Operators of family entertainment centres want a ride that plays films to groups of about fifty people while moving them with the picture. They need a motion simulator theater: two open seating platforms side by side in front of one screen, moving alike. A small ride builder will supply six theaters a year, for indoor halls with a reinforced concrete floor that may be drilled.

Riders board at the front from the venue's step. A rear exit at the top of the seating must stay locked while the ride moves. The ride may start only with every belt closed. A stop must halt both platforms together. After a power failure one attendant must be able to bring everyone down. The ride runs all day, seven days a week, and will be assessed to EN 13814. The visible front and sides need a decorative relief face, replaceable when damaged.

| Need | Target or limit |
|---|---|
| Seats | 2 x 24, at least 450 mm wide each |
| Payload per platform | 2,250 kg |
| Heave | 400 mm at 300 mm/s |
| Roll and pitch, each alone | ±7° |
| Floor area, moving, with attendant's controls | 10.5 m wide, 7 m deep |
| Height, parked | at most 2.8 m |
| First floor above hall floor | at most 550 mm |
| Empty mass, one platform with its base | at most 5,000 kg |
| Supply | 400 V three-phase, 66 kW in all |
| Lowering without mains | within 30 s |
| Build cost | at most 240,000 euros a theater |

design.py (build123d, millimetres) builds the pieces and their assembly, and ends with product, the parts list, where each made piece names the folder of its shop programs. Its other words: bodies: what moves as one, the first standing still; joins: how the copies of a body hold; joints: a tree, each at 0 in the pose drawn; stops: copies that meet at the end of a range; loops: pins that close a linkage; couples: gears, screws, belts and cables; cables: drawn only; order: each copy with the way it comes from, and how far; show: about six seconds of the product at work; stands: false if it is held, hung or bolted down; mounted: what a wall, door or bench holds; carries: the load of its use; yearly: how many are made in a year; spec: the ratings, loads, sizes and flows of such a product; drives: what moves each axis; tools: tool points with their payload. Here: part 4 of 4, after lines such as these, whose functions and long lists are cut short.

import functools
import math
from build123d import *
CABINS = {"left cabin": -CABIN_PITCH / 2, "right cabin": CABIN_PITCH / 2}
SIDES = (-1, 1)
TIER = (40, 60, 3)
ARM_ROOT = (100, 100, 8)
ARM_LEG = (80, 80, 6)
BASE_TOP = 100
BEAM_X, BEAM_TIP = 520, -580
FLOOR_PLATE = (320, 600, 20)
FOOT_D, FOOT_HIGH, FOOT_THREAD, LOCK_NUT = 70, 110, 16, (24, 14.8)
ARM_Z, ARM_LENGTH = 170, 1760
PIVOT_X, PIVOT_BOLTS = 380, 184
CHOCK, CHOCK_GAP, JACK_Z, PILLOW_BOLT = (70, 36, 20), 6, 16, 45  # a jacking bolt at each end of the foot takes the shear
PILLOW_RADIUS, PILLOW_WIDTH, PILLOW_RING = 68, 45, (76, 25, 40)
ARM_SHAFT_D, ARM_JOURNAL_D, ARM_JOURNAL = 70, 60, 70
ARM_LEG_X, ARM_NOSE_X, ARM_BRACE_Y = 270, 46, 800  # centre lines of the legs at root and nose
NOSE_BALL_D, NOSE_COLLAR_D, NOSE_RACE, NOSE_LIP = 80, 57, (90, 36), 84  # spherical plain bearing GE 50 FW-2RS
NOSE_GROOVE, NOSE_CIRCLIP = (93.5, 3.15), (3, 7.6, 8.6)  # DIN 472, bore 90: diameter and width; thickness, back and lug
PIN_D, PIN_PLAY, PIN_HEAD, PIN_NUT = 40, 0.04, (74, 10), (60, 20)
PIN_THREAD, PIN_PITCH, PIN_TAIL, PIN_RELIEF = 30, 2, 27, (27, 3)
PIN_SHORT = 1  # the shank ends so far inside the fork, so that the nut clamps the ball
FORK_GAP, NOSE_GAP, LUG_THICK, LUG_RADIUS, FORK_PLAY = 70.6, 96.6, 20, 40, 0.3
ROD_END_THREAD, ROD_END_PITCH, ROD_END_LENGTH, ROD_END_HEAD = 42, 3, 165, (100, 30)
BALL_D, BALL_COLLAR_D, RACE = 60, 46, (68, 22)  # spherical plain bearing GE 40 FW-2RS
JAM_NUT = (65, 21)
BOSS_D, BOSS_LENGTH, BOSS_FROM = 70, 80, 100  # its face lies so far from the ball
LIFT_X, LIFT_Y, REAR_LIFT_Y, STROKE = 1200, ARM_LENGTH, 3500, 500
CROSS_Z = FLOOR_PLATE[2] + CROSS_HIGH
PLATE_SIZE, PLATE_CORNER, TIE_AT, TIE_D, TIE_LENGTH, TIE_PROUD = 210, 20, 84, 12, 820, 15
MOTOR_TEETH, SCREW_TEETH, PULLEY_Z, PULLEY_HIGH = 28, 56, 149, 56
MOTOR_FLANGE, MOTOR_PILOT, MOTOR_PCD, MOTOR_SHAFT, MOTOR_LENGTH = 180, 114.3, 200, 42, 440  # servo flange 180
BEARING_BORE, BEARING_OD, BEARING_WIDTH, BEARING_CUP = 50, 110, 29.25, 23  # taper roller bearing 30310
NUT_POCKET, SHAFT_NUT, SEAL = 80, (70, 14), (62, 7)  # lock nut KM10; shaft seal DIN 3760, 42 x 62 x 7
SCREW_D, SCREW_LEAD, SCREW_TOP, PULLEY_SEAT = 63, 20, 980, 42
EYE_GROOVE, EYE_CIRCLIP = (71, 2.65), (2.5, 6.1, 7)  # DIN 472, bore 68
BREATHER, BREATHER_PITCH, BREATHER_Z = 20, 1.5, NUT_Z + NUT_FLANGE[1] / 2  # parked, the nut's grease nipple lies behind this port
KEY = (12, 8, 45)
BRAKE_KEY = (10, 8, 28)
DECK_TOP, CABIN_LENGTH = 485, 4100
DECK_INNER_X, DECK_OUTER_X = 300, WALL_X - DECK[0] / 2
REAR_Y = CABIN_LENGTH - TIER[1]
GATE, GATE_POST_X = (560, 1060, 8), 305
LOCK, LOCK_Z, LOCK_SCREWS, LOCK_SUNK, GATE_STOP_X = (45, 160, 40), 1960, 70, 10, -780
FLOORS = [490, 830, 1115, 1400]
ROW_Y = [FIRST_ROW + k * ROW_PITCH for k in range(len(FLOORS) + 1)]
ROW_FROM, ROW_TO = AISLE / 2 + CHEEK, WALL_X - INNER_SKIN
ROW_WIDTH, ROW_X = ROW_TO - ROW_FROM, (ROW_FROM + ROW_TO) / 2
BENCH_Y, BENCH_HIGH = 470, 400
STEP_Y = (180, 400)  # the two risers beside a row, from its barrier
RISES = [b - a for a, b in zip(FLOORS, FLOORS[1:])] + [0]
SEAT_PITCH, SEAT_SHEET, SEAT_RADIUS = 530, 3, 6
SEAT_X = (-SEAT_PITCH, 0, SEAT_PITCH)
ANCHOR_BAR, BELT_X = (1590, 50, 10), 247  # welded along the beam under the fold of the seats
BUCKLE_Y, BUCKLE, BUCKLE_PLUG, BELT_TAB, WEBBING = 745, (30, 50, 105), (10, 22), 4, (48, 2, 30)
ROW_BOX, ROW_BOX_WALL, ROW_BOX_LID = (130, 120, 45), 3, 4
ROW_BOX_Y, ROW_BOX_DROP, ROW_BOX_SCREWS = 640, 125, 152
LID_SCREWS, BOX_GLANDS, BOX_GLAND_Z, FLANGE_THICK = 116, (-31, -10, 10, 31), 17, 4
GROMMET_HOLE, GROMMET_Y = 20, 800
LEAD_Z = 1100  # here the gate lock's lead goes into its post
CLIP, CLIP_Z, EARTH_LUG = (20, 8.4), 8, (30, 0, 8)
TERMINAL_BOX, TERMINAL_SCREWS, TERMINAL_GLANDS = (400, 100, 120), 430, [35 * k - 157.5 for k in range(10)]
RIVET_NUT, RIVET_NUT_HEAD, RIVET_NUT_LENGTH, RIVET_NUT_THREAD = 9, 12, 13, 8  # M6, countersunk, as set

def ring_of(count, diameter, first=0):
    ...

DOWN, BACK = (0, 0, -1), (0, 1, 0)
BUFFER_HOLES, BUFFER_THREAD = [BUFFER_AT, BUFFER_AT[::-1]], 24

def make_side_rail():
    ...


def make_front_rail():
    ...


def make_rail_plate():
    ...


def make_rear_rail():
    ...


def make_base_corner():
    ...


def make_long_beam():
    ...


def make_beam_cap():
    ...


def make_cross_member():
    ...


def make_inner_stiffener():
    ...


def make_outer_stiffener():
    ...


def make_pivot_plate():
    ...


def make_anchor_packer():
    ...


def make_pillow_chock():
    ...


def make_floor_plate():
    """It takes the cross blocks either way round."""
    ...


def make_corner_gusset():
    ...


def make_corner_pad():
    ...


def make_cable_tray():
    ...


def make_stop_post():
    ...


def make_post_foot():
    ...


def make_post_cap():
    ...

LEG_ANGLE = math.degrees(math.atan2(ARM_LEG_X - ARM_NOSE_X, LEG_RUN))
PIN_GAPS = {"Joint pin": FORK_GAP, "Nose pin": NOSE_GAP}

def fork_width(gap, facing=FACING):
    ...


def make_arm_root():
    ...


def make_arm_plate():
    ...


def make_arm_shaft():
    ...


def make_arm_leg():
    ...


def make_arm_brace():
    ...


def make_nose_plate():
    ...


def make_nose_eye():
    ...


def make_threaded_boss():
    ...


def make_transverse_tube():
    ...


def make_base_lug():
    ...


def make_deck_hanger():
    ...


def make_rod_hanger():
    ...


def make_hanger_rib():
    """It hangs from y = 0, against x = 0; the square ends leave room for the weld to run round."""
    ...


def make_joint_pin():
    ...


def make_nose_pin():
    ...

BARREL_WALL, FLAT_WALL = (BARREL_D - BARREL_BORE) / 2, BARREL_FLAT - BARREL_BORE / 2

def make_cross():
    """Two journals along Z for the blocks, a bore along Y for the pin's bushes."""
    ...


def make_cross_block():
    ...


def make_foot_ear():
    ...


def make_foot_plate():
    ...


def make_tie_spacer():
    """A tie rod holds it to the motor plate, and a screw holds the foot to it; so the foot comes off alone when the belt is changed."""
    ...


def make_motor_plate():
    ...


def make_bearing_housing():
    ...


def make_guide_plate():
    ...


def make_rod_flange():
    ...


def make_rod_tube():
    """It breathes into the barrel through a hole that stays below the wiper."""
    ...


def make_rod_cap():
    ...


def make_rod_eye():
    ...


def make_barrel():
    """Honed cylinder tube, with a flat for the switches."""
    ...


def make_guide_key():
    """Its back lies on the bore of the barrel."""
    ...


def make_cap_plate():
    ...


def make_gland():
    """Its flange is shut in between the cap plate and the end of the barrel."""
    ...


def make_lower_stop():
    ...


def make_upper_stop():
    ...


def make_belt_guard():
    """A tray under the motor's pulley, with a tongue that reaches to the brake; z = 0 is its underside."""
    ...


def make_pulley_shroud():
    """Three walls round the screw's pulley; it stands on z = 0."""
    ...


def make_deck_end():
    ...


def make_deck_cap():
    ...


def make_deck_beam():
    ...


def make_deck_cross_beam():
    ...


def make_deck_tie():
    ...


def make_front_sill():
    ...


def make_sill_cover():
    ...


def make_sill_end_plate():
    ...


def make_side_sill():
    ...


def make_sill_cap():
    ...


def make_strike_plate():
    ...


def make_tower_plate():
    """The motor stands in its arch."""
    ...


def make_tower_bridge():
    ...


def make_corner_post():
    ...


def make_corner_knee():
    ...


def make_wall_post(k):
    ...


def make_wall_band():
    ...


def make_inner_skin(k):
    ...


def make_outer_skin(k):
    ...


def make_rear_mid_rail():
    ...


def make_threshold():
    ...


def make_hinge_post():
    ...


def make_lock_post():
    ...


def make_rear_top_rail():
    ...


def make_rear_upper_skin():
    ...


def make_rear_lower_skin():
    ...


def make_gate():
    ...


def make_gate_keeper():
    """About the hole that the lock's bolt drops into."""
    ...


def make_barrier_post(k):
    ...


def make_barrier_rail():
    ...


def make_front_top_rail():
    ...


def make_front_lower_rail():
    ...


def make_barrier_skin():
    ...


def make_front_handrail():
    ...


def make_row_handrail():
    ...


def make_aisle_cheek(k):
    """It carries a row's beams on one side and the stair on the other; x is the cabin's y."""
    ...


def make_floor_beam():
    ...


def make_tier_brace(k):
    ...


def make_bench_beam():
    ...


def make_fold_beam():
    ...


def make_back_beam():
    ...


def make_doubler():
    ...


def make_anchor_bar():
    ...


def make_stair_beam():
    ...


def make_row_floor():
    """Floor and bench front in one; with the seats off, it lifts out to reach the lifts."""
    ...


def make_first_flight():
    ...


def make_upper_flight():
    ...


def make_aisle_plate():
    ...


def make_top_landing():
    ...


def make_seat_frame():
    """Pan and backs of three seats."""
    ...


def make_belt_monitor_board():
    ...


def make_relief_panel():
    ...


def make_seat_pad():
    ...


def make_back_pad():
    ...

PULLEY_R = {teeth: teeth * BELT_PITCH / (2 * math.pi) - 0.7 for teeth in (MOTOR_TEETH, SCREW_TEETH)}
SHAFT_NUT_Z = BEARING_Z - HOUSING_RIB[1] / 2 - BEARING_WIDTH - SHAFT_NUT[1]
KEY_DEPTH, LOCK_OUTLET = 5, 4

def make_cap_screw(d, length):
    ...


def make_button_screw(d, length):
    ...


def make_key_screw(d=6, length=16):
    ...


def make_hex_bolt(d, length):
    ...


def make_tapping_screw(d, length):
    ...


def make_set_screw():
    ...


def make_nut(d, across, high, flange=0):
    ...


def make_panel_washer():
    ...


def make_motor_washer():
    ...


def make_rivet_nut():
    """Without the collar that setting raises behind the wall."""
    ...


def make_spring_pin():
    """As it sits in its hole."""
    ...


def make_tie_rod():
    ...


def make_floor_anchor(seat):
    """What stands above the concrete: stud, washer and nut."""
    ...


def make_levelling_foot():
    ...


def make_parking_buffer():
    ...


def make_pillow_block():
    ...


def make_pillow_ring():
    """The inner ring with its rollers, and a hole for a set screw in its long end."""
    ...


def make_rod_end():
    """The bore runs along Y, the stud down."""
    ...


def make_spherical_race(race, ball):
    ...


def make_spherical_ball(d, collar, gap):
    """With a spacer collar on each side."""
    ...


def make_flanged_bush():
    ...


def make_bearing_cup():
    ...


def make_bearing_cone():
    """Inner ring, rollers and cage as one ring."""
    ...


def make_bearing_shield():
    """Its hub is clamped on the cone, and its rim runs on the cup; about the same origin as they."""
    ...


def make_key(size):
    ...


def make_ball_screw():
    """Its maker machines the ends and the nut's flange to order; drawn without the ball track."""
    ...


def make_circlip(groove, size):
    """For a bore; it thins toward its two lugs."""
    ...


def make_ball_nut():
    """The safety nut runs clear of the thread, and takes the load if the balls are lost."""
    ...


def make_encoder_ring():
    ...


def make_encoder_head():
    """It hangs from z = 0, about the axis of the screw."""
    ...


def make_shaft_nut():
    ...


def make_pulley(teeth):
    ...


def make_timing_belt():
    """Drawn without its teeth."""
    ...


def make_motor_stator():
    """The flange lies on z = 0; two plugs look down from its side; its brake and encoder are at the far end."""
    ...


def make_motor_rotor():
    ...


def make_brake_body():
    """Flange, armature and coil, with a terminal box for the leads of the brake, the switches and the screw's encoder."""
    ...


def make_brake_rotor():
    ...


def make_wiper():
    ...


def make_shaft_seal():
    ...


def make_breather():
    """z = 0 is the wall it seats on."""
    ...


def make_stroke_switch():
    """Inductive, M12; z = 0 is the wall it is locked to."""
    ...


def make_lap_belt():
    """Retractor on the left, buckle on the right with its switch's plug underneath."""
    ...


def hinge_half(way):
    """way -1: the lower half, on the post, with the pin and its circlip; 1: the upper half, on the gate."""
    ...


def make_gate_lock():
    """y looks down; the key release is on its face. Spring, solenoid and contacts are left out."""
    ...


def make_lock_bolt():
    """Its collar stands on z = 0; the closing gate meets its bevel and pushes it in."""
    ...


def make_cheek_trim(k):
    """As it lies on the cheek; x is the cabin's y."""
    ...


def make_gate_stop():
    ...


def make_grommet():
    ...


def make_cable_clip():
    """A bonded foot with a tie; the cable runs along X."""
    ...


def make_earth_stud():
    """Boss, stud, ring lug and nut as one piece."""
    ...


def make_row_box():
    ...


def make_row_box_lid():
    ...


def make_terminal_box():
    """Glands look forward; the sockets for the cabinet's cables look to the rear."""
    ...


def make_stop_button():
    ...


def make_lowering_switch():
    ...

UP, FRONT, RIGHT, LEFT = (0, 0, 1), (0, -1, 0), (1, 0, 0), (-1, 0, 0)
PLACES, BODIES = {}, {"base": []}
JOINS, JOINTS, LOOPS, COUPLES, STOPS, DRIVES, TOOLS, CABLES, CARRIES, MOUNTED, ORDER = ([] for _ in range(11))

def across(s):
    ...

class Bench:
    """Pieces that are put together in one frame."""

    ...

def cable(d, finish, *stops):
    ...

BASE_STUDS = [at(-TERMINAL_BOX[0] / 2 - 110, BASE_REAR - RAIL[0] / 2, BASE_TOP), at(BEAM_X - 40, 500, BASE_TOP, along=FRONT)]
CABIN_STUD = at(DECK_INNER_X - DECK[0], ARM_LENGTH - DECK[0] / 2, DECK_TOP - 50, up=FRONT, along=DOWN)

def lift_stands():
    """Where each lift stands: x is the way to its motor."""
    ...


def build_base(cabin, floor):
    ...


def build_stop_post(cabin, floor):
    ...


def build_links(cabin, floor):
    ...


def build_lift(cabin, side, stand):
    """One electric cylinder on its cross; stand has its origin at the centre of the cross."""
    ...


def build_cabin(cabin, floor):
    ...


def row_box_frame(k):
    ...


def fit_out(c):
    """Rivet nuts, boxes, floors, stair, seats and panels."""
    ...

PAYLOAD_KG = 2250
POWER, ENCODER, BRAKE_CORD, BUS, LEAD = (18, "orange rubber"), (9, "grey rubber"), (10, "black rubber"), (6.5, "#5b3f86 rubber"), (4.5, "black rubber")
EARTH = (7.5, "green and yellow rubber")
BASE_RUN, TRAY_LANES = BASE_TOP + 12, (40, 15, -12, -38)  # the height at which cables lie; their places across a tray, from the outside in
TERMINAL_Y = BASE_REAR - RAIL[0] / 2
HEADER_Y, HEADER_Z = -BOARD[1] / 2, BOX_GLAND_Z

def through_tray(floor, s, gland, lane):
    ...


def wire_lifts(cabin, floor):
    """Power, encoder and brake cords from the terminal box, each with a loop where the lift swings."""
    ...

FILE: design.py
def wire_cabin(cabin, floor):
    """The earth bond follows the guide arm's right leg. The bus follows the left one, then runs under the stair from box to box; a lead goes on to the gate lock."""
    c, arm = floor.within(Location(), cabin), floor.within(Pos(Z=ARM_Z + ARM_LEG[1] / 2), f"{cabin} guide arm")
    slope, lane, loop = math.tan(math.radians(LEG_ANGLE)), -BEAM_X - TRAY_LANES[3], ARM_LENGTH - 200
    left_leg, right_leg = ([floor.stop((s * PIVOT_X, 220, ARM_Z + 20), (-s, 0, 0.5)),
                            *(arm.clip(leg, (s * (ARM_LEG_X - slope * (y - ARM_ROOT[0] / 2)), y, 0), tuple(Vector(-s * slope, 1).normalized())) for y in (400, loop - 200))]
                           for s, leg in zip(SIDES, arm.copies_of("Arm leg")))
    to_box, to_arm = (floor.within(stud).stop(EARTH_LUG, RIGHT) for stud in BASE_STUDS)
    cable(*EARTH, to_box, floor.stop((-TERMINAL_BOX[0] / 2, TERMINAL_Y, BASE_TOP + 30), RIGHT))
    cable(*EARTH, to_arm, *right_leg, arm.stop((280, loop - 20, 0), (0.6, 1, 0)), c.within(CABIN_STUD).stop(EARTH_LUG, LEFT))

    beam = floor.copies_of("Long beam")[-2]
    feed = [*through_tray(floor, -1, 3, 3), *(floor.clip(beam, (lane, y, BASE_TOP), FRONT) for y in (LIFT_Y - 400, 450)), *left_leg, arm.stop((40, loop, 65), (1, 0, 0.6)), c.stop((DECK_INNER_X - 80, loop - 180, DECK_TOP + 5), (0.5, -1, 0.3)),
            c.clip(c.copies_of("Deck beam")[-1], (DECK_INNER_X - 28, loop - 330, DECK_TOP), FRONT)]
    for k, (y, z) in enumerate(zip(ROW_Y, FLOORS)):
        box, row = c.within(row_box_frame(k)), c.within(Pos(0, y, z))

        def leaving(x):
            return [box.stop((x, at_y, BOX_GLAND_Z), FRONT) for at_y in (HEADER_Y, -ROW_BOX[1] / 2 - 25)]

        def arriving(x):
            return [box.stop((x, at_y, BOX_GLAND_Z), BACK) for at_y in (-ROW_BOX[1] / 2 - 25, HEADER_Y)]

        onward, right, left, inward = BOX_GLANDS
        turn = box.stop((inward + 70, -165, BOX_GLAND_Z), LEFT) if k else box.stop((inward - 90, -195, 70), RIGHT)
        cable(*BUS, *feed, turn, *arriving(inward))
        feed = [*leaving(onward), box.stop((onward - 70, -165, BOX_GLAND_Z), LEFT)]
        hole = RISES[k] - ROW_BOX_DROP
        for s, x in zip(SIDES, (left, right)):
            plugs = sorted((s * ROW_X + seat + BELT_X for seat in SEAT_X), key=abs)
            tip, r = BENCH_HIGH + SEAT_SHEET - BUCKLE_PLUG[1], BUCKLE_PLUG[0] / 2
            bight = [box.stop((x - 50, -130, 60 if s > 0 else 90), LEFT), row.stop((200, GROMMET_Y, hole - 50), UP) if s > 0 else row.stop((100, GROMMET_Y, hole - 60), (-1, 0, 0.3))]
            cable(*LEAD, *leaving(x), *bight, *(row.stop((s * ROW_FROM + s * off, GROMMET_Y, hole), across(s)) for off in (-20, 12)),
                  row.stop((plugs[0], BUCKLE_Y, tip - 40), UP), row.stop((plugs[0], BUCKLE_Y, tip), UP))
            for near, far in zip(plugs, plugs[1:]):
                round_lift = [row.stop((s * LIFT_X, BUCKLE_Y - 110, tip + 12), across(s))] if k == 1 and abs(near) < LIFT_X < abs(far) else []
                cable(*LEAD, row.stop((near + s * r, BUCKLE_Y, tip + 12), across(s)), *round_lift, row.stop((far - s * r, BUCKLE_Y, tip + 12), across(s)))
    y, wall = REAR_Y + TIER[1] / 2, GATE_POST_X - TIER[0] / 2
    cable(*LEAD, *feed, c.stop((wall - 50, y - 50, LEAD_Z), BACK), c.stop((wall, y, LEAD_Z), RIGHT), c.stop((GATE_POST_X, y, LEAD_Z + 22), UP),
          c.stop((GATE_POST_X, y, LOCK_Z - 22), UP), c.stop((wall - LOCK_OUTLET, y, LOCK_Z), LEFT))


for cabin_name, cabin_x in CABINS.items():
    site = Bench(Pos(cabin_x), "base", ORDER)
    build_base(cabin_name, site)
    build_stop_post(cabin_name, site)
    build_links(cabin_name, site)
    for lift_side, lift_stand in lift_stands().items():
        build_lift(cabin_name, lift_side, site.within(lift_stand * Pos(Z=CROSS_Z)))
    build_cabin(cabin_name, site)
    wire_lifts(cabin_name, site)
    wire_cabin(cabin_name, site)
    fit_out(site.within(Location(), cabin_name))
    TOOLS.append({"on": f"Upper flight-{len(PLACES['Upper flight']) - 1}", "at": site.point(0, ROW_Y[2] + STEP_Y[0], FLOORS[2]), "payload_kg": PAYLOAD_KG})


def copies(name, piece):
    return [place * piece for place in PLACES[name]]


if __name__ == "__main__":
    assembly = Compound(children=[
        *copies("Long beam", make_long_beam()),  # Long beam
        *copies("Cross member", make_cross_member()),  # Cross member
        *copies("Inner stiffener", make_inner_stiffener()),  # Inner stiffener
        *copies("Outer stiffener", make_outer_stiffener()),  # Outer stiffener
        *copies("Front rail", make_front_rail()),  # Front rail
        *copies("Side rail", make_side_rail()),  # Side rail
        *copies("Rear rail", make_rear_rail()),  # Rear rail
        *copies("Pivot plate", make_pivot_plate()),  # Pivot plate
        *copies("Corner gusset", make_corner_gusset()),  # Corner gusset
        *copies("Corner pad", make_corner_pad()),  # Corner pad
        *copies("Floor plate", make_floor_plate()),  # Floor plate
        *copies("Pillow chock", make_pillow_chock()),  # Pillow chock
        *copies("Base lug", make_base_lug()),  # Base lug
        *copies("Base corner", make_base_corner()),  # Base corner
        *copies("Beam cap", make_beam_cap()),  # Beam cap
        *copies("Cable tray", make_cable_tray()),  # Cable tray
        *copies("Rail plate", make_rail_plate()),  # Rail plate
        *copies("Anchor packer", make_anchor_packer()),  # Anchor packer
        *copies("Stop post", make_stop_post()),  # Stop post
        *copies("Post foot", make_post_foot()),  # Post foot
        *copies("Post cap", make_post_cap()),  # Post cap
        *copies("Arm root", make_arm_root()),  # Arm root
        *copies("Arm plate", make_arm_plate()),  # Arm plate
        *copies("Arm shaft", make_arm_shaft()),  # Arm shaft
        *copies("Arm leg", make_arm_leg()),  # Arm leg
        *copies("Arm brace", make_arm_brace()),  # Arm brace
        *copies("Nose plate", make_nose_plate()),  # Nose plate
        *copies("Nose eye", make_nose_eye()),  # Nose eye
        *copies("Threaded boss", make_threaded_boss()),  # Threaded boss
        *copies("Transverse tube", make_transverse_tube()),  # Transverse tube
        *copies("Cross block", make_cross_block()),  # Cross block
        *copies("Foot plate", make_foot_plate()),  # Foot plate
        *copies("Foot ear", make_foot_ear()),  # Foot ear
        *copies("Motor plate", make_motor_plate()),  # Motor plate
        *copies("Barrel", make_barrel()),  # Barrel
        *copies("Cap plate", make_cap_plate()),  # Cap plate
        *copies("Belt guard", make_belt_guard()),  # Belt guard
        *copies("Pulley shroud", make_pulley_shroud()),  # Pulley shroud
        *copies("Joint pin", make_joint_pin()),  # Joint pin
        *copies("Nose pin", make_nose_pin()),  # Nose pin
        *copies("Cross", make_cross()),  # Cross
        *copies("Tie spacer", make_tie_spacer()),  # Tie spacer
        *copies("Bearing housing", make_bearing_housing()),  # Bearing housing
        *copies("Rod flange", make_rod_flange()),  # Rod flange
        *copies("Rod tube", make_rod_tube()),  # Rod tube
        *copies("Rod cap", make_rod_cap()),  # Rod cap
        *copies("Rod eye", make_rod_eye()),  # Rod eye
        *copies("Guide plate", make_guide_plate()),  # Guide plate
        *copies("Guide key", make_guide_key()),  # Guide key
        *copies("Gland", make_gland()),  # Gland
        *copies("Lower stop", make_lower_stop()),  # Lower stop
        *copies("Upper stop", make_upper_stop()),  # Upper stop
        *copies("Deck end", make_deck_end()),  # Deck end
        *copies("Deck beam", make_deck_beam()),  # Deck beam
        *copies("Deck cross beam", make_deck_cross_beam()),  # Deck cross beam
        *copies("Deck tie", make_deck_tie()),  # Deck tie
        *copies("Front sill", make_front_sill()),  # Front sill
        *copies("Side sill", make_side_sill()),  # Side sill
        *copies("Sill cover", make_sill_cover()),  # Sill cover
        *copies("Sill end plate", make_sill_end_plate()),  # Sill end plate
        *copies("Strike plate", make_strike_plate()),  # Strike plate
        *copies("Deck hanger", make_deck_hanger()),  # Deck hanger
        *copies("Hanger rib", make_hanger_rib()),  # Hanger rib
        *copies("Rod hanger", make_rod_hanger()),  # Rod hanger
        *copies("Tower plate", make_tower_plate()),  # Tower plate
        *copies("Tower bridge", make_tower_bridge()),  # Tower bridge
        *copies("Gate", make_gate()),  # Gate
        *copies("Gate keeper", make_gate_keeper()),  # Gate keeper
        *copies("Aisle cheek A", make_aisle_cheek(0)),  # Aisle cheek A
        *copies("Aisle cheek B", make_aisle_cheek(1)),  # Aisle cheek B
        *copies("Aisle cheek C", make_aisle_cheek(2)),  # Aisle cheek C
        *copies("Aisle cheek D", make_aisle_cheek(3)),  # Aisle cheek D
        *copies("Deck cap", make_deck_cap()),  # Deck cap
        *copies("Sill cap", make_sill_cap()),  # Sill cap
        *copies("Corner knee", make_corner_knee()),  # Corner knee
        *copies("Corner post", make_corner_post()),  # Corner post
        *copies("Wall post A", make_wall_post(0)),  # Wall post A
        *copies("Wall post B", make_wall_post(1)),  # Wall post B
        *copies("Wall post C", make_wall_post(2)),  # Wall post C
        *copies("Wall post D", make_wall_post(3)),  # Wall post D
        *copies("Wall band", make_wall_band()),  # Wall band
        *copies("Hinge post", make_hinge_post()),  # Hinge post
        *copies("Lock post", make_lock_post()),  # Lock post
        *copies("Threshold", make_threshold()),  # Threshold
        *copies("Rear mid rail", make_rear_mid_rail()),  # Rear mid rail
        *copies("Rear top rail", make_rear_top_rail()),  # Rear top rail
        *copies("Barrier post A", make_barrier_post(0)),  # Barrier post A
        *copies("Barrier post B", make_barrier_post(1)),  # Barrier post B
        *copies("Barrier post C", make_barrier_post(2)),  # Barrier post C
        *copies("Barrier post D", make_barrier_post(3)),  # Barrier post D
        *copies("Barrier rail", make_barrier_rail()),  # Barrier rail
        *copies("Front top rail", make_front_top_rail()),  # Front top rail
        *copies("Front lower rail", make_front_lower_rail()),  # Front lower rail
        *copies("Front handrail", make_front_handrail()),  # Front handrail
        *copies("Row handrail", make_row_handrail()),  # Row handrail
        *copies("Floor beam", make_floor_beam()),  # Floor beam
        *copies("Tier brace B", make_tier_brace(1)),  # Tier brace B
        *copies("Tier brace C", make_tier_brace(2)),  # Tier brace C
        *copies("Tier brace D", make_tier_brace(3)),  # Tier brace D
        *copies("Bench beam", make_bench_beam()),  # Bench beam
        *copies("Doubler", make_doubler()),  # Doubler
        *copies("Anchor bar", make_anchor_bar()),  # Anchor bar
        *copies("Fold beam", make_fold_beam()),  # Fold beam
        *copies("Back beam", make_back_beam()),  # Back beam
        *copies("Stair beam", make_stair_beam()),  # Stair beam
        *copies("Inner skin A", make_inner_skin(0)),  # Inner skin A
        *copies("Inner skin B", make_inner_skin(1)),  # Inner skin B
        *copies("Inner skin C", make_inner_skin(2)),  # Inner skin C
        *copies("Outer skin A", make_outer_skin(0)),  # Outer skin A
        *copies("Outer skin B", make_outer_skin(1)),  # Outer skin B
        *copies("Outer skin C", make_outer_skin(2)),  # Outer skin C
        *copies("Rear upper skin", make_rear_upper_skin()),  # Rear upper skin
        *copies("Rear lower skin", make_rear_lower_skin()),  # Rear lower skin
        *copies("Barrier skin", make_barrier_skin()),  # Barrier skin
        *copies("Row floor", make_row_floor()),  # Row floor
        *copies("Aisle plate", make_aisle_plate()),  # Aisle plate
        *copies("First flight", make_first_flight()),  # First flight
        *copies("Upper flight", make_upper_flight()),  # Upper flight
        *copies("Top landing", make_top_landing()),  # Top landing
        *copies("Seat frame", make_seat_frame()),  # Seat frame
        *copies("Seat pad", make_seat_pad()),  # Seat pad
        *copies("Back pad", make_back_pad()),  # Back pad
        *copies("Relief panel", make_relief_panel()),  # Relief panel
        *copies("Belt monitor board", make_belt_monitor_board()),  # Belt monitor board
        *copies("Lift screw", make_cap_screw(12, 40)),  # Lift screw
        *copies("Pad screw", make_cap_screw(10, 60)),  # Pad screw
        *copies("Housing screw", make_cap_screw(8, 40)),  # Housing screw
        *copies("Brake screw", make_cap_screw(8, 80)),  # Brake screw
        *copies("Lock screw", make_cap_screw(6, 45)),  # Lock screw
        *copies("Key screw", make_key_screw()),  # Key screw
        *copies("Encoder screw", make_cap_screw(4, 12)),  # Encoder screw
        *copies("Pillow bolt", make_hex_bolt(16, PILLOW_BOLT)),  # Pillow bolt
        *copies("Belt bolt, thread lock", make_hex_bolt(10, 20)),  # Belt bolt, thread lock
        *copies("Sheet screw, thread lock", make_button_screw(6, 16)),  # Sheet screw, thread lock
        *copies("Station screw, nylon patch", make_button_screw(6, 16)),  # Station screw, nylon patch
        *copies("Box screw", make_button_screw(3, 8)),  # Box screw
        *copies("Front panel screw", make_button_screw(6, 16)),  # Front panel screw
        *copies("Cover screw, thread lock", make_button_screw(6, 16)),  # Cover screw, thread lock
        *copies("Panel washer", make_panel_washer()),  # Panel washer
        *copies("Side panel screw", make_tapping_screw(4.8, 16)),  # Side panel screw
        *copies("Board screw", make_tapping_screw(2.9, 9.5)),  # Board screw
        *copies("Lid screw", make_tapping_screw(2.9, 13)),  # Lid screw
        *copies("Set screw", make_set_screw()),  # Set screw
        *copies("Spring pin", make_spring_pin()),  # Spring pin
        *copies("Motor washer", make_motor_washer()),  # Motor washer
        *copies("Lock nut", make_nut(FOOT_THREAD, *LOCK_NUT)),  # Lock nut
        *copies("Rivet nut", make_rivet_nut()),  # Rivet nut
        *copies("Shaft seal", make_shaft_seal()),  # Shaft seal
        *copies("Breather", make_breather()),  # Breather
        *copies("Cable clip", make_cable_clip()),  # Cable clip
        *copies("Earth stud", make_earth_stud()),  # Earth stud
        *copies("Pivot anchor", make_floor_anchor(BASE_TOP)),  # Pivot anchor
        *copies("Tie rod", make_tie_rod()),  # Tie rod
        *copies("Tie nut", make_nut(TIE_D, 18, 10.8)),  # Tie nut
        *copies("Pin nut", make_nut(PIN_THREAD, 46, PIN_NUT[1], PIN_NUT[0])),  # Pin nut
        *copies("Jam nut", make_nut(ROD_END_THREAD, *JAM_NUT)),  # Jam nut
        *copies("Shaft nut", make_shaft_nut()),  # Shaft nut
        *copies("Floor anchor", make_floor_anchor(FLOOR_PLATE[2])),  # Floor anchor
        *copies("Levelling foot", make_levelling_foot()),  # Levelling foot
        *copies("Parking buffer", make_parking_buffer()),  # Parking buffer
        *copies("Pillow block", make_pillow_block()),  # Pillow block
        *copies("Pillow block ring", make_pillow_ring()),  # Pillow block ring
        *copies("Rod end", make_rod_end()),  # Rod end
        *copies("Rod end ball", make_spherical_ball(BALL_D, BALL_COLLAR_D, FORK_GAP)),  # Rod end ball
        *copies("Spherical race", make_spherical_race(RACE, BALL_D)),  # Spherical race
        *copies("Spherical ball", make_spherical_ball(BALL_D, BALL_COLLAR_D, FORK_GAP)),  # Spherical ball
        *copies("Spherical circlip", make_circlip(EYE_GROOVE, EYE_CIRCLIP)),  # Spherical circlip
        *copies("Nose race", make_spherical_race(NOSE_RACE, NOSE_BALL_D)),  # Nose race
        *copies("Nose ball", make_spherical_ball(NOSE_BALL_D, NOSE_COLLAR_D, NOSE_GAP)),  # Nose ball
        *copies("Nose circlip", make_circlip(NOSE_GROOVE, NOSE_CIRCLIP)),  # Nose circlip
        *copies("Flanged bush", make_flanged_bush()),  # Flanged bush
        *copies("Bearing cup", make_bearing_cup()),  # Bearing cup
        *copies("Bearing cone", make_bearing_cone()),  # Bearing cone
        *copies("Bearing shield", make_bearing_shield()),  # Bearing shield
        *copies("Ball screw", make_ball_screw()),  # Ball screw
        *copies("Ball nut", make_ball_nut()),  # Ball nut
        *copies("Encoder ring", make_encoder_ring()),  # Encoder ring
        *copies("Encoder head", make_encoder_head()),  # Encoder head
        *copies("Servo motor stator", make_motor_stator()),  # Servo motor stator
        *copies("Servo motor rotor", make_motor_rotor()),  # Servo motor rotor
        *copies("Brake body", make_brake_body()),  # Brake body
        *copies("Brake rotor", make_brake_rotor()),  # Brake rotor
        *copies("Motor pulley", make_pulley(MOTOR_TEETH)),  # Motor pulley
        *copies("Screw pulley", make_pulley(SCREW_TEETH)),  # Screw pulley
        *copies("Timing belt", make_timing_belt()),  # Timing belt
        *copies("Pulley key", make_key(KEY)),  # Pulley key
        *copies("Brake key", make_key(BRAKE_KEY)),  # Brake key
        *copies("Rod wiper", make_wiper()),  # Rod wiper
        *copies("Stroke switch", make_stroke_switch()),  # Stroke switch
        *copies("Lap belt", make_lap_belt()),  # Lap belt
        *copies("Hinge pin half", hinge_half(-1)),  # Hinge pin half
        *copies("Hinge socket half", hinge_half(1)),  # Hinge socket half
        *copies("Gate lock", make_gate_lock()),  # Gate lock
        *copies("Lock bolt", make_lock_bolt()),  # Lock bolt
        *copies("Gate stop", make_gate_stop()),  # Gate stop
        *copies("Front cheek trim", make_cheek_trim(0)),  # Front cheek trim

        *copies("Middle cheek trim", make_cheek_trim(1)),  # Middle cheek trim
        *copies("Rear cheek trim", make_cheek_trim(3)),  # Rear cheek trim
        *copies("Grommet", make_grommet()),  # Grommet
        *copies("Row box", make_row_box()),  # Row box
        *copies("Row box lid", make_row_box_lid()),  # Row box lid
        *copies("Terminal box", make_terminal_box()),  # Terminal box
        *copies("Emergency stop button", make_stop_button()),  # Emergency stop button
        *copies("Lowering switch", make_lowering_switch()),  # Lowering switch
    ])

S355, S235, DC01 = "structural steel S355", "mild steel S235", "steel DC01"
BASE_PAINT, LINK_PAINT, CABIN_PAINT, PANEL_PAINT, FLOOR_PAINT = "#38363e paint", "#4a4850 paint", "#45424b paint", "#55505a paint", "#5a565c paint"
PILLOW_UNIT = "roller bearing pillow block, shaft 60, 70 high, bolts 184 apart"
ROD_END_UNIT = "maintenance-free rod end M42 x 3, male, bore 40, PTFE fabric liner, sealed, 280 kN, with spacer collars"
SPHERICAL_UNIT = "maintenance-free spherical plain bearing GE 40 FW-2RS, 40 x 68, with spacer collars"
NOSE_UNIT = "maintenance-free spherical plain bearing GE 50 FW-2RS, 50 x 90, with stepped spacer collars for a 40 pin"
BEARING_UNIT = "taper roller bearing 30310, 50 x 110 x 29.25"
SCREW_UNIT = "ball screw and nut 63 x 20, thread 670 long, 100 kN, with safety nut and wipers"
MOTOR_UNIT = "servo motor 400 V 11 kW, 58 N m, 1800 rpm, flange 180, with 72 N m holding brake, multi-turn absolute encoder and PTC thermal protector"
BRAKE_UNIT = "spring-applied brake 125 N m, 24 V 55 W, bore 35"
HINGE_UNIT = "weld-on hinge 16 x 100 with a through pin and circlip"
LOCK_UNIT = "guard lock with latch bolt, spring to lock, solenoid 24 V 7 W to unlock, two interlock contacts, key release, 2 kN"
TRIM = "EPDM edge trim 12 x 18 for 3 mm sheet, cut to length"


def made(material, finish, *names):
    return {name: {"folder": name.lower().replace(" ", "_"), "material": material, "finish": finish, **OWN_THREADS.get(name, {})} for name in names}


def unit(name, material, finish, grams, *threads, **more):
    return {"bought": name, "material": material, "finish": finish, "grams": grams, **({"threads": list(threads)} if threads else {}), **more}


def thread(male, d, pitch, start, end):
    start, end = (p if isinstance(p, tuple) else (0, 0, p) for p in (start, end))
    return {"male": male, "d": d, "pitch": pitch, "from": start, "to": end}


def pose(left, right, rear, seconds):
    return {"move": {f"{cabin} {side} lift": stroke for cabin in CABINS for side, stroke in zip(lift_stands(), (left, right, rear))}, "seconds": seconds}


OWN_THREADS = {
    "Threaded boss": {"threads": [thread(False, ROD_END_THREAD, ROD_END_PITCH, 0, BOSS_LENGTH)]},
    **{pin: {"threads": [thread(True, PIN_THREAD, PIN_PITCH, fork_width(gap) - PIN_SHORT + PIN_RELIEF[1], fork_width(gap) + PIN_TAIL)]} for pin, gap in PIN_GAPS.items()},
}

product = {
    "name": "Motion simulator theater, two cabins of 24 seats",
    "yearly": 6,
    # Screws and set screws of the lifts, links and base go in with medium thread lock.
    # It would crack ABS and polycarbonate, so the screws of the front panels and of the stop button have a nylon patch.
    "pieces": {
        **made(S355, BASE_PAINT, "Long beam", "Cross member", "Inner stiffener", "Outer stiffener", "Front rail", "Side rail", "Rear rail", "Pivot plate",
               "Corner gusset", "Corner pad", "Floor plate", "Pillow chock", "Base lug", "Rail plate"),
        **made(S235, BASE_PAINT, "Base corner", "Beam cap", "Cable tray", "Anchor packer", "Stop post", "Post foot", "Post cap"),
        **made(S355, LINK_PAINT, "Arm root", "Arm plate", "Arm shaft", "Arm leg", "Arm brace", "Nose plate", "Nose eye", "Threaded boss", "Transverse tube", "Cross block",
               "Foot plate", "Foot ear", "Motor plate", "Barrel", "Cap plate"),
        **made(DC01, LINK_PAINT, "Belt guard", "Pulley shroud"),
        **made("alloy steel 42CrMo4", "blackened steel", "Joint pin", "Nose pin", "Cross"),
        **made(S355, "zinc steel", "Tie spacer", "Gate keeper"),
        **made("steel C45", "blackened steel", "Bearing housing", "Guide key"),
        **made(S355, "chrome", "Rod flange", "Rod tube", "Rod cap", "Rod eye"),
        **made("phosphor bronze", "bronze", "Guide plate", "Gland"),
        **made("rubber NBR", "black rubber", "Lower stop", "Upper stop"),
        **made(S355, CABIN_PAINT, "Deck end", "Deck beam", "Deck cross beam", "Deck tie", "Front sill", "Side sill", "Strike plate", "Deck hanger", "Hanger rib", "Rod hanger",
               "Tower plate", "Tower bridge", "Gate", "Aisle cheek A", "Aisle cheek B", "Aisle cheek C", "Aisle cheek D"),
        **made(S235, CABIN_PAINT, "Deck cap", "Sill cap", "Corner knee", "Corner post", "Wall post A", "Wall post B", "Wall post C", "Wall post D", "Wall band",
               "Hinge post", "Lock post", "Threshold", "Rear mid rail", "Rear top rail", "Barrier post A", "Barrier post B", "Barrier post C", "Barrier post D",
               "Barrier rail", "Front top rail", "Front lower rail", "Front handrail", "Row handrail", "Floor beam", "Bench beam", "Doubler", "Anchor bar", "Back beam",
               "Fold beam", "Tier brace B", "Tier brace C", "Tier brace D", "Stair beam", "Sill cover", "Sill end plate"),
        **made(DC01, CABIN_PAINT, "Inner skin A", "Inner skin B", "Inner skin C", "Outer skin A", "Outer skin B", "Outer skin C", "Rear upper skin", "Rear lower skin",
               "Barrier skin"),
        **made("aluminium 5052-H32", FLOOR_PAINT, "Row floor", "Aisle plate", "First flight", "Upper flight", "Top landing"),
        **made(S355, "black paint", "Seat frame"),
        **made("foam", "#232226 rubber", "Seat pad", "Back pad"),
        **made("ABS V0", PANEL_PAINT, "Relief panel"),
        **made("FR4", "green", "Belt monitor board"),
        "Lift screw": {"bought": "ISO4762 M12x40"},
        "Pad screw": {"bought": "ISO4762 M10x60"},
        "Housing screw": {"bought": "ISO4762 M8x40"},
        "Brake screw": {"bought": "ISO4762 M8x80"},
        "Lock screw": {"bought": "ISO4762 M6x45"},
        "Key screw": {"bought": "ISO10642 M6x16"},
        "Encoder screw": {"bought": "ISO4762 M4x12"},
        "Pillow bolt": {"bought": "ISO4017 M16x45"},
        "Belt bolt, thread lock": {"bought": "ISO4017 M10x20"},
        "Sheet screw, thread lock": {"bought": "ISO7380 M6x16"},
        "Station screw, nylon patch": {"bought": "ISO7380 M6x16"},
        "Box screw": {"bought": "ISO7380 M3x8"},
        "Front panel screw": {"bought": "ISO7380 M6x16", "finish": "blackened steel"},
        "Cover screw, thread lock": {"bought": "ISO7380 M6x16", "finish": "blackened steel"},
        "Panel washer": unit("wide washer 6.4 x 16 x 1.6", "steel", "blackened steel", 2.1),
        "Spherical circlip": unit("bore circlip DIN 472 68 x 2.5, groove 71 x 2.65", "spring steel", "blackened steel", 19, flexible=True),
        "Nose circlip": unit("bore circlip DIN 472 90 x 3, groove 93.5 x 3.15", "spring steel", "blackened steel", 38, flexible=True),
        "Side panel screw": {"bought": "TAPPING 4.8x16", "finish": "blackened steel"},
        "Board screw": {"bought": "TAPPING 2.9x9.5"},
        "Lid screw": {"bought": "TAPPING 2.9x13"},
        "Set screw": {"bought": "ISO4026 M8x10"},
        "Spring pin": unit("slotted spring pin ISO 8752 6 x 24, heavy duty", "spring steel", "blackened steel", 3.3),
        "Motor washer": {"bought": "ISO7089 M12"},
        "Lock nut": {"bought": "ISO4032 M16"},
        "Rivet nut": unit("blind rivet nut M6, countersunk head, sheet 1.5-4, steel", "steel", "zinc steel", 3.6, thread(False, 6, 1, RIVET_NUT_THREAD - RIVET_NUT_LENGTH, -RIVET_NUT_LENGTH)),
        "Shaft seal": unit("rotary shaft seal 42 x 62 x 7, type A, nbr", "rubber NBR", "black rubber", 17),
        "Breather": unit("sintered breather M20 x 1.5", "brass and sintered bronze", "brass", 35, thread(True, BREATHER, BREATHER_PITCH, 1 - BARREL_WALL, 0)),
        "Cable clip": unit("bonded tie mount 20 x 20 with cable tie", "nylon", "black plastic", 2),
        "Earth stud": unit("weld-on earth stud M8 with lock nut and 16 mm2 ring lug", "mild steel S235", "bright steel", 30),
        "Pivot anchor": unit("bonded floor anchor M20, long, with nut and washer", "steel", "zinc steel", 420),
        "Tie rod": {"bought": f"ROD M{TIE_D}x{TIE_LENGTH}"},
        "Tie nut": {"bought": "ISO4032 M12"},
        "Pin nut": unit("self-locking flange nut M30 x 2", "steel", "zinc steel", 210, thread(False, PIN_THREAD, PIN_PITCH, 0, PIN_NUT[1])),
        "Jam nut": unit("thin nut M42 x 3", "steel", "zinc steel", 370, thread(False, ROD_END_THREAD, ROD_END_PITCH, 0, JAM_NUT[1])),
        "Shaft nut": unit("self-locking bearing nut KM10, M50 x 1.5", "steel", "bright steel", 180, thread(False, BEARING_BORE, 1.5, 0, SHAFT_NUT[1])),
        "Floor anchor": unit("bonded floor anchor M20 with nut and washer", "steel", "zinc steel", 220),
        "Levelling foot": unit("steel levelling foot M16, base 70, 15 kN", "steel", "zinc steel", 520, thread(True, FOOT_THREAD, 2, 30, FOOT_HIGH)),
        "Parking buffer": unit("polyurethane buffer 100 x 150, stud M12", "polyurethane on a steel plate", "black rubber", 1500, thread(True, 12, 1.75, 0, 4 - BUFFER_THREAD)),
        "Pillow block": unit(PILLOW_UNIT, "cast iron", "#4a4850 paint", 5200),
        "Pillow block ring": unit(PILLOW_UNIT, "bearing steel", "bright steel", 1400, thread(False, 8, 1.25, (0, ARM_JOURNAL_D / 2, PILLOW_RING[2] - 8), (0, PILLOW_RING[0] / 2, PILLOW_RING[2] - 8))),
        "Rod end": unit(ROD_END_UNIT, "steel", "zinc steel", 2400, thread(True, ROD_END_THREAD, ROD_END_PITCH, -70, -ROD_END_LENGTH)),
        "Rod end ball": unit(ROD_END_UNIT, "bearing steel", "chrome", 480),
        "Spherical race": unit(SPHERICAL_UNIT, "bearing steel", "bright steel", 160),
        "Spherical ball": unit(SPHERICAL_UNIT, "bearing steel", "chrome", 480),
        "Nose race": unit(NOSE_UNIT, "bearing steel", "bright steel", 480),
        "Nose ball": unit(NOSE_UNIT, "bearing steel", "chrome", 1600),
        "Flanged bush": unit("flanged composite bush 40 x 44 x 26, flange 53", "steel strip with sintered bronze and PTFE lining", "tin-plated steel", 62),
        "Bearing cup": unit(BEARING_UNIT, "bearing steel 100Cr6", "ground steel", 412),
        "Bearing cone": unit(BEARING_UNIT, "bearing steel 100Cr6", "ground steel", 838),
        "Bearing shield": unit("sheet steel sealing ring 30310 AV", "steel", "zinc steel", 30),
        "Ball screw": unit(SCREW_UNIT, "bearing steel", "bright steel", 18000, thread(True, BEARING_BORE, 1.5, SHAFT_NUT_Z - 1.5, SHAFT_NUT_Z + SHAFT_NUT[1] + 1)),
        "Ball nut": unit(SCREW_UNIT, "bearing steel", "grey steel", 5300),
        "Encoder ring": unit("magnetic encoder ring 42 x 80 x 8", "steel and rubber magnet", "black plastic", 210),
        "Encoder head": unit("magnetic encoder read head, 24 V, two channels for safe speed and position", "aluminium, potted", "black plastic", 25),
        "Servo motor stator": unit(MOTOR_UNIT, "aluminium, iron and copper", "black paint", 35000, *(thread(False, 12, 1.75, (*hole, 0), (*hole, 18)) for hole in ring_of(4, MOTOR_PCD, 45))),
        "Servo motor rotor": unit(MOTOR_UNIT, "steel and magnets", "bright steel", 14000),
        "Brake body": unit(BRAKE_UNIT, "steel", "zinc steel", 11000),
        "Brake rotor": unit(BRAKE_UNIT, "steel hub, aluminium disc with linings", "grey steel", 1100),
        "Motor pulley": unit("timing pulley 8M, 28 teeth, 50 mm belt, bore 42, keyway", "steel", "blackened steel", 900, thread(False, 8, 1.25, (0, PULLEY_SEAT / 2, 0), (0, PULLEY_SEAT / 2 + 12, 0))),
        "Screw pulley": unit("timing pulley 8M, 56 teeth, 50 mm belt, bore 42, keyway", "steel", "blackened steel", 5700, thread(False, 8, 1.25, (0, PULLEY_SEAT / 2, 0), (0, PULLEY_R[SCREW_TEETH], 0))),
        "Timing belt": unit("timing belt 8M, 8 mm pitch, 50 wide, 800 long, carbon cords", "rubber", "black rubber", 190, flexible=True),
        "Pulley key": unit("parallel key DIN6885 A 12 x 8 x 45", "steel C45", "bright steel", 32),
        "Brake key": unit("parallel key DIN6885 A 10 x 8 x 28", "steel C45", "bright steel", 16),
        "Rod wiper": unit("rod wiper 110 x 120 x 7/10", "rubber NBR", "black rubber", 14),
        "Stroke switch": unit("inductive limit switch M12 x 1, flush, 4 mm range, 24 V, with lock nut", "brass", "nickel", 30, thread(True, 12, 1, 0.5 - FLAT_WALL, 0)),
        "Lap belt": unit("lap belt with retractor and buckle switch, two contacts", "steel and polyester webbing", "black plastic", 900),
        "Hinge pin half": unit(HINGE_UNIT, "mild steel S235", "#45424b paint", 130),
        "Hinge socket half": unit(HINGE_UNIT, "mild steel S235", "#45424b paint", 95),
        "Gate lock": unit(LOCK_UNIT, "steel and plastic", "black plastic", 900),
        "Lock bolt": unit(LOCK_UNIT, "stainless steel", "bright steel", 25),
        "Front cheek trim": unit(TRIM, "rubber EPDM", "black rubber", 200),
        "Middle cheek trim": unit(TRIM, "rubber EPDM", "black rubber", 200),
        "Rear cheek trim": unit(TRIM, "rubber EPDM", "black rubber", 260),
        "Gate stop": unit("self-adhesive rubber door stop 26 x 16", "rubber", "black rubber", 8),
        "Grommet": unit("push-in rubber grommet for a 20 mm hole, bore 14, 3 mm panel", "rubber", "black rubber", 1.2, flexible=True),
        "Row box": unit("flanged enclosure 130 x 120 x 45 with four glands", "ABS", "grey plastic", 160),
        "Row box lid": unit("lid for the enclosure 130 x 120", "ABS", "grey plastic", 64),
        "Terminal box": unit("terminal box 400 x 100 x 120 with glands and keyed sockets, 400 V 63 A", "steel", "#2e2d33 paint", 6500),
        "Emergency stop button": unit("emergency stop station, 40 mm head, 2 NC", "PC", "yellow plastic", 190),
        "Lowering switch": unit("key switch station, spring return, 24 V, 2 NO", "PC", "grey plastic", 200),
    },
    "bodies": BODIES, "joins": JOINS, "joints": JOINTS, "loops": LOOPS, "couples": COUPLES, "stops": STOPS,
    "drives": DRIVES, "tools": TOOLS, "order": ORDER, "carries": CARRIES,
    # One cabinet with one safety controller feeds both cabins; it stands off the platform and plugs into the terminal box on each rear rail
    # 400 V three-phase, behind a 63 A breaker for each cabin: three servo drives, each 26 A rated and 45 A peak, with its own fuses and braking resistor,
    #   to its motor by the orange cable (4 x 6 mm2 with the earth core, and a pair for the motor's brake).
    # Earth: from the cabinet to each terminal box, and by the two 16 mm2 bonds to the base and on to the cabin.
    # 5 V, 0.3 A from each drive: its absolute encoder, by the grey cable.
    # 24 V, fused 16 A a cabin, brakes: a safe output of 1.3 A for each motor's brake and one of 2.3 A for each screw's, the latter by the black cord,
    #   which also takes the lift's two limit switches and the encoder on its screw to the safety controller.
    # 24 V, fused 1 A a cabin: the violet bus feeds four belt monitor boards (the first contact of six buckles each, RS-485 to the controller) and the gate lock.
    #   The buckles' second contacts and the lock's first lie in series in a pulse-tested loop; the lock's second contact has a core of its own,
    #   and so has its solenoid (0.3 A, from a safe output that is on only when the cabin is parked).
    # Stop circuit: the two NC contacts of each post's button, in series with those on the operator's console, by a violet cord.
    # Any stop takes the torque off all six drives and drops all brakes, so the cabins halt together. The safety controller also stops them
    #   when a screw and its motor disagree by 2 mm (a broken belt), a limit switch trips (it latches), a cabin passes 8.5 degrees of tilt or sinks onto a buffer,
    #   or the two cabins differ by 2 degrees of roll.
    # 24 V, 18 Ah battery: it keeps the controller and the gate locks alive. While a post's key is held, it opens the brakes of both cabins
    #   with the motors shorted through their resistors, and the cabins sink onto their buffers at about 50 mm/s.
    #   If a screw's encoder shows its lift running away (a broken belt), that screw's brake shuts and then opens only in short pulses,
    #   while the cabin's other two lifts wait for it.
    "cables": CABLES,
    "stands": False, "mounted": MOUNTED,
    "show": [pose(400, 400, 400, 1.5), pose(110, 445, 278, 1.1), pose(445, 110, 278, 1.3), pose(235, 235, 480, 0.9), pose(345, 345, 100, 1.4), pose(0, 0, 0, 1.3)],
    # The mass is an estimate, 3,700 kg a cabin with its base
    "spec": {"grams": 3_700_000 * len(CABINS), "volts": 400, "watts": 33_000 * len(CABINS)},
}
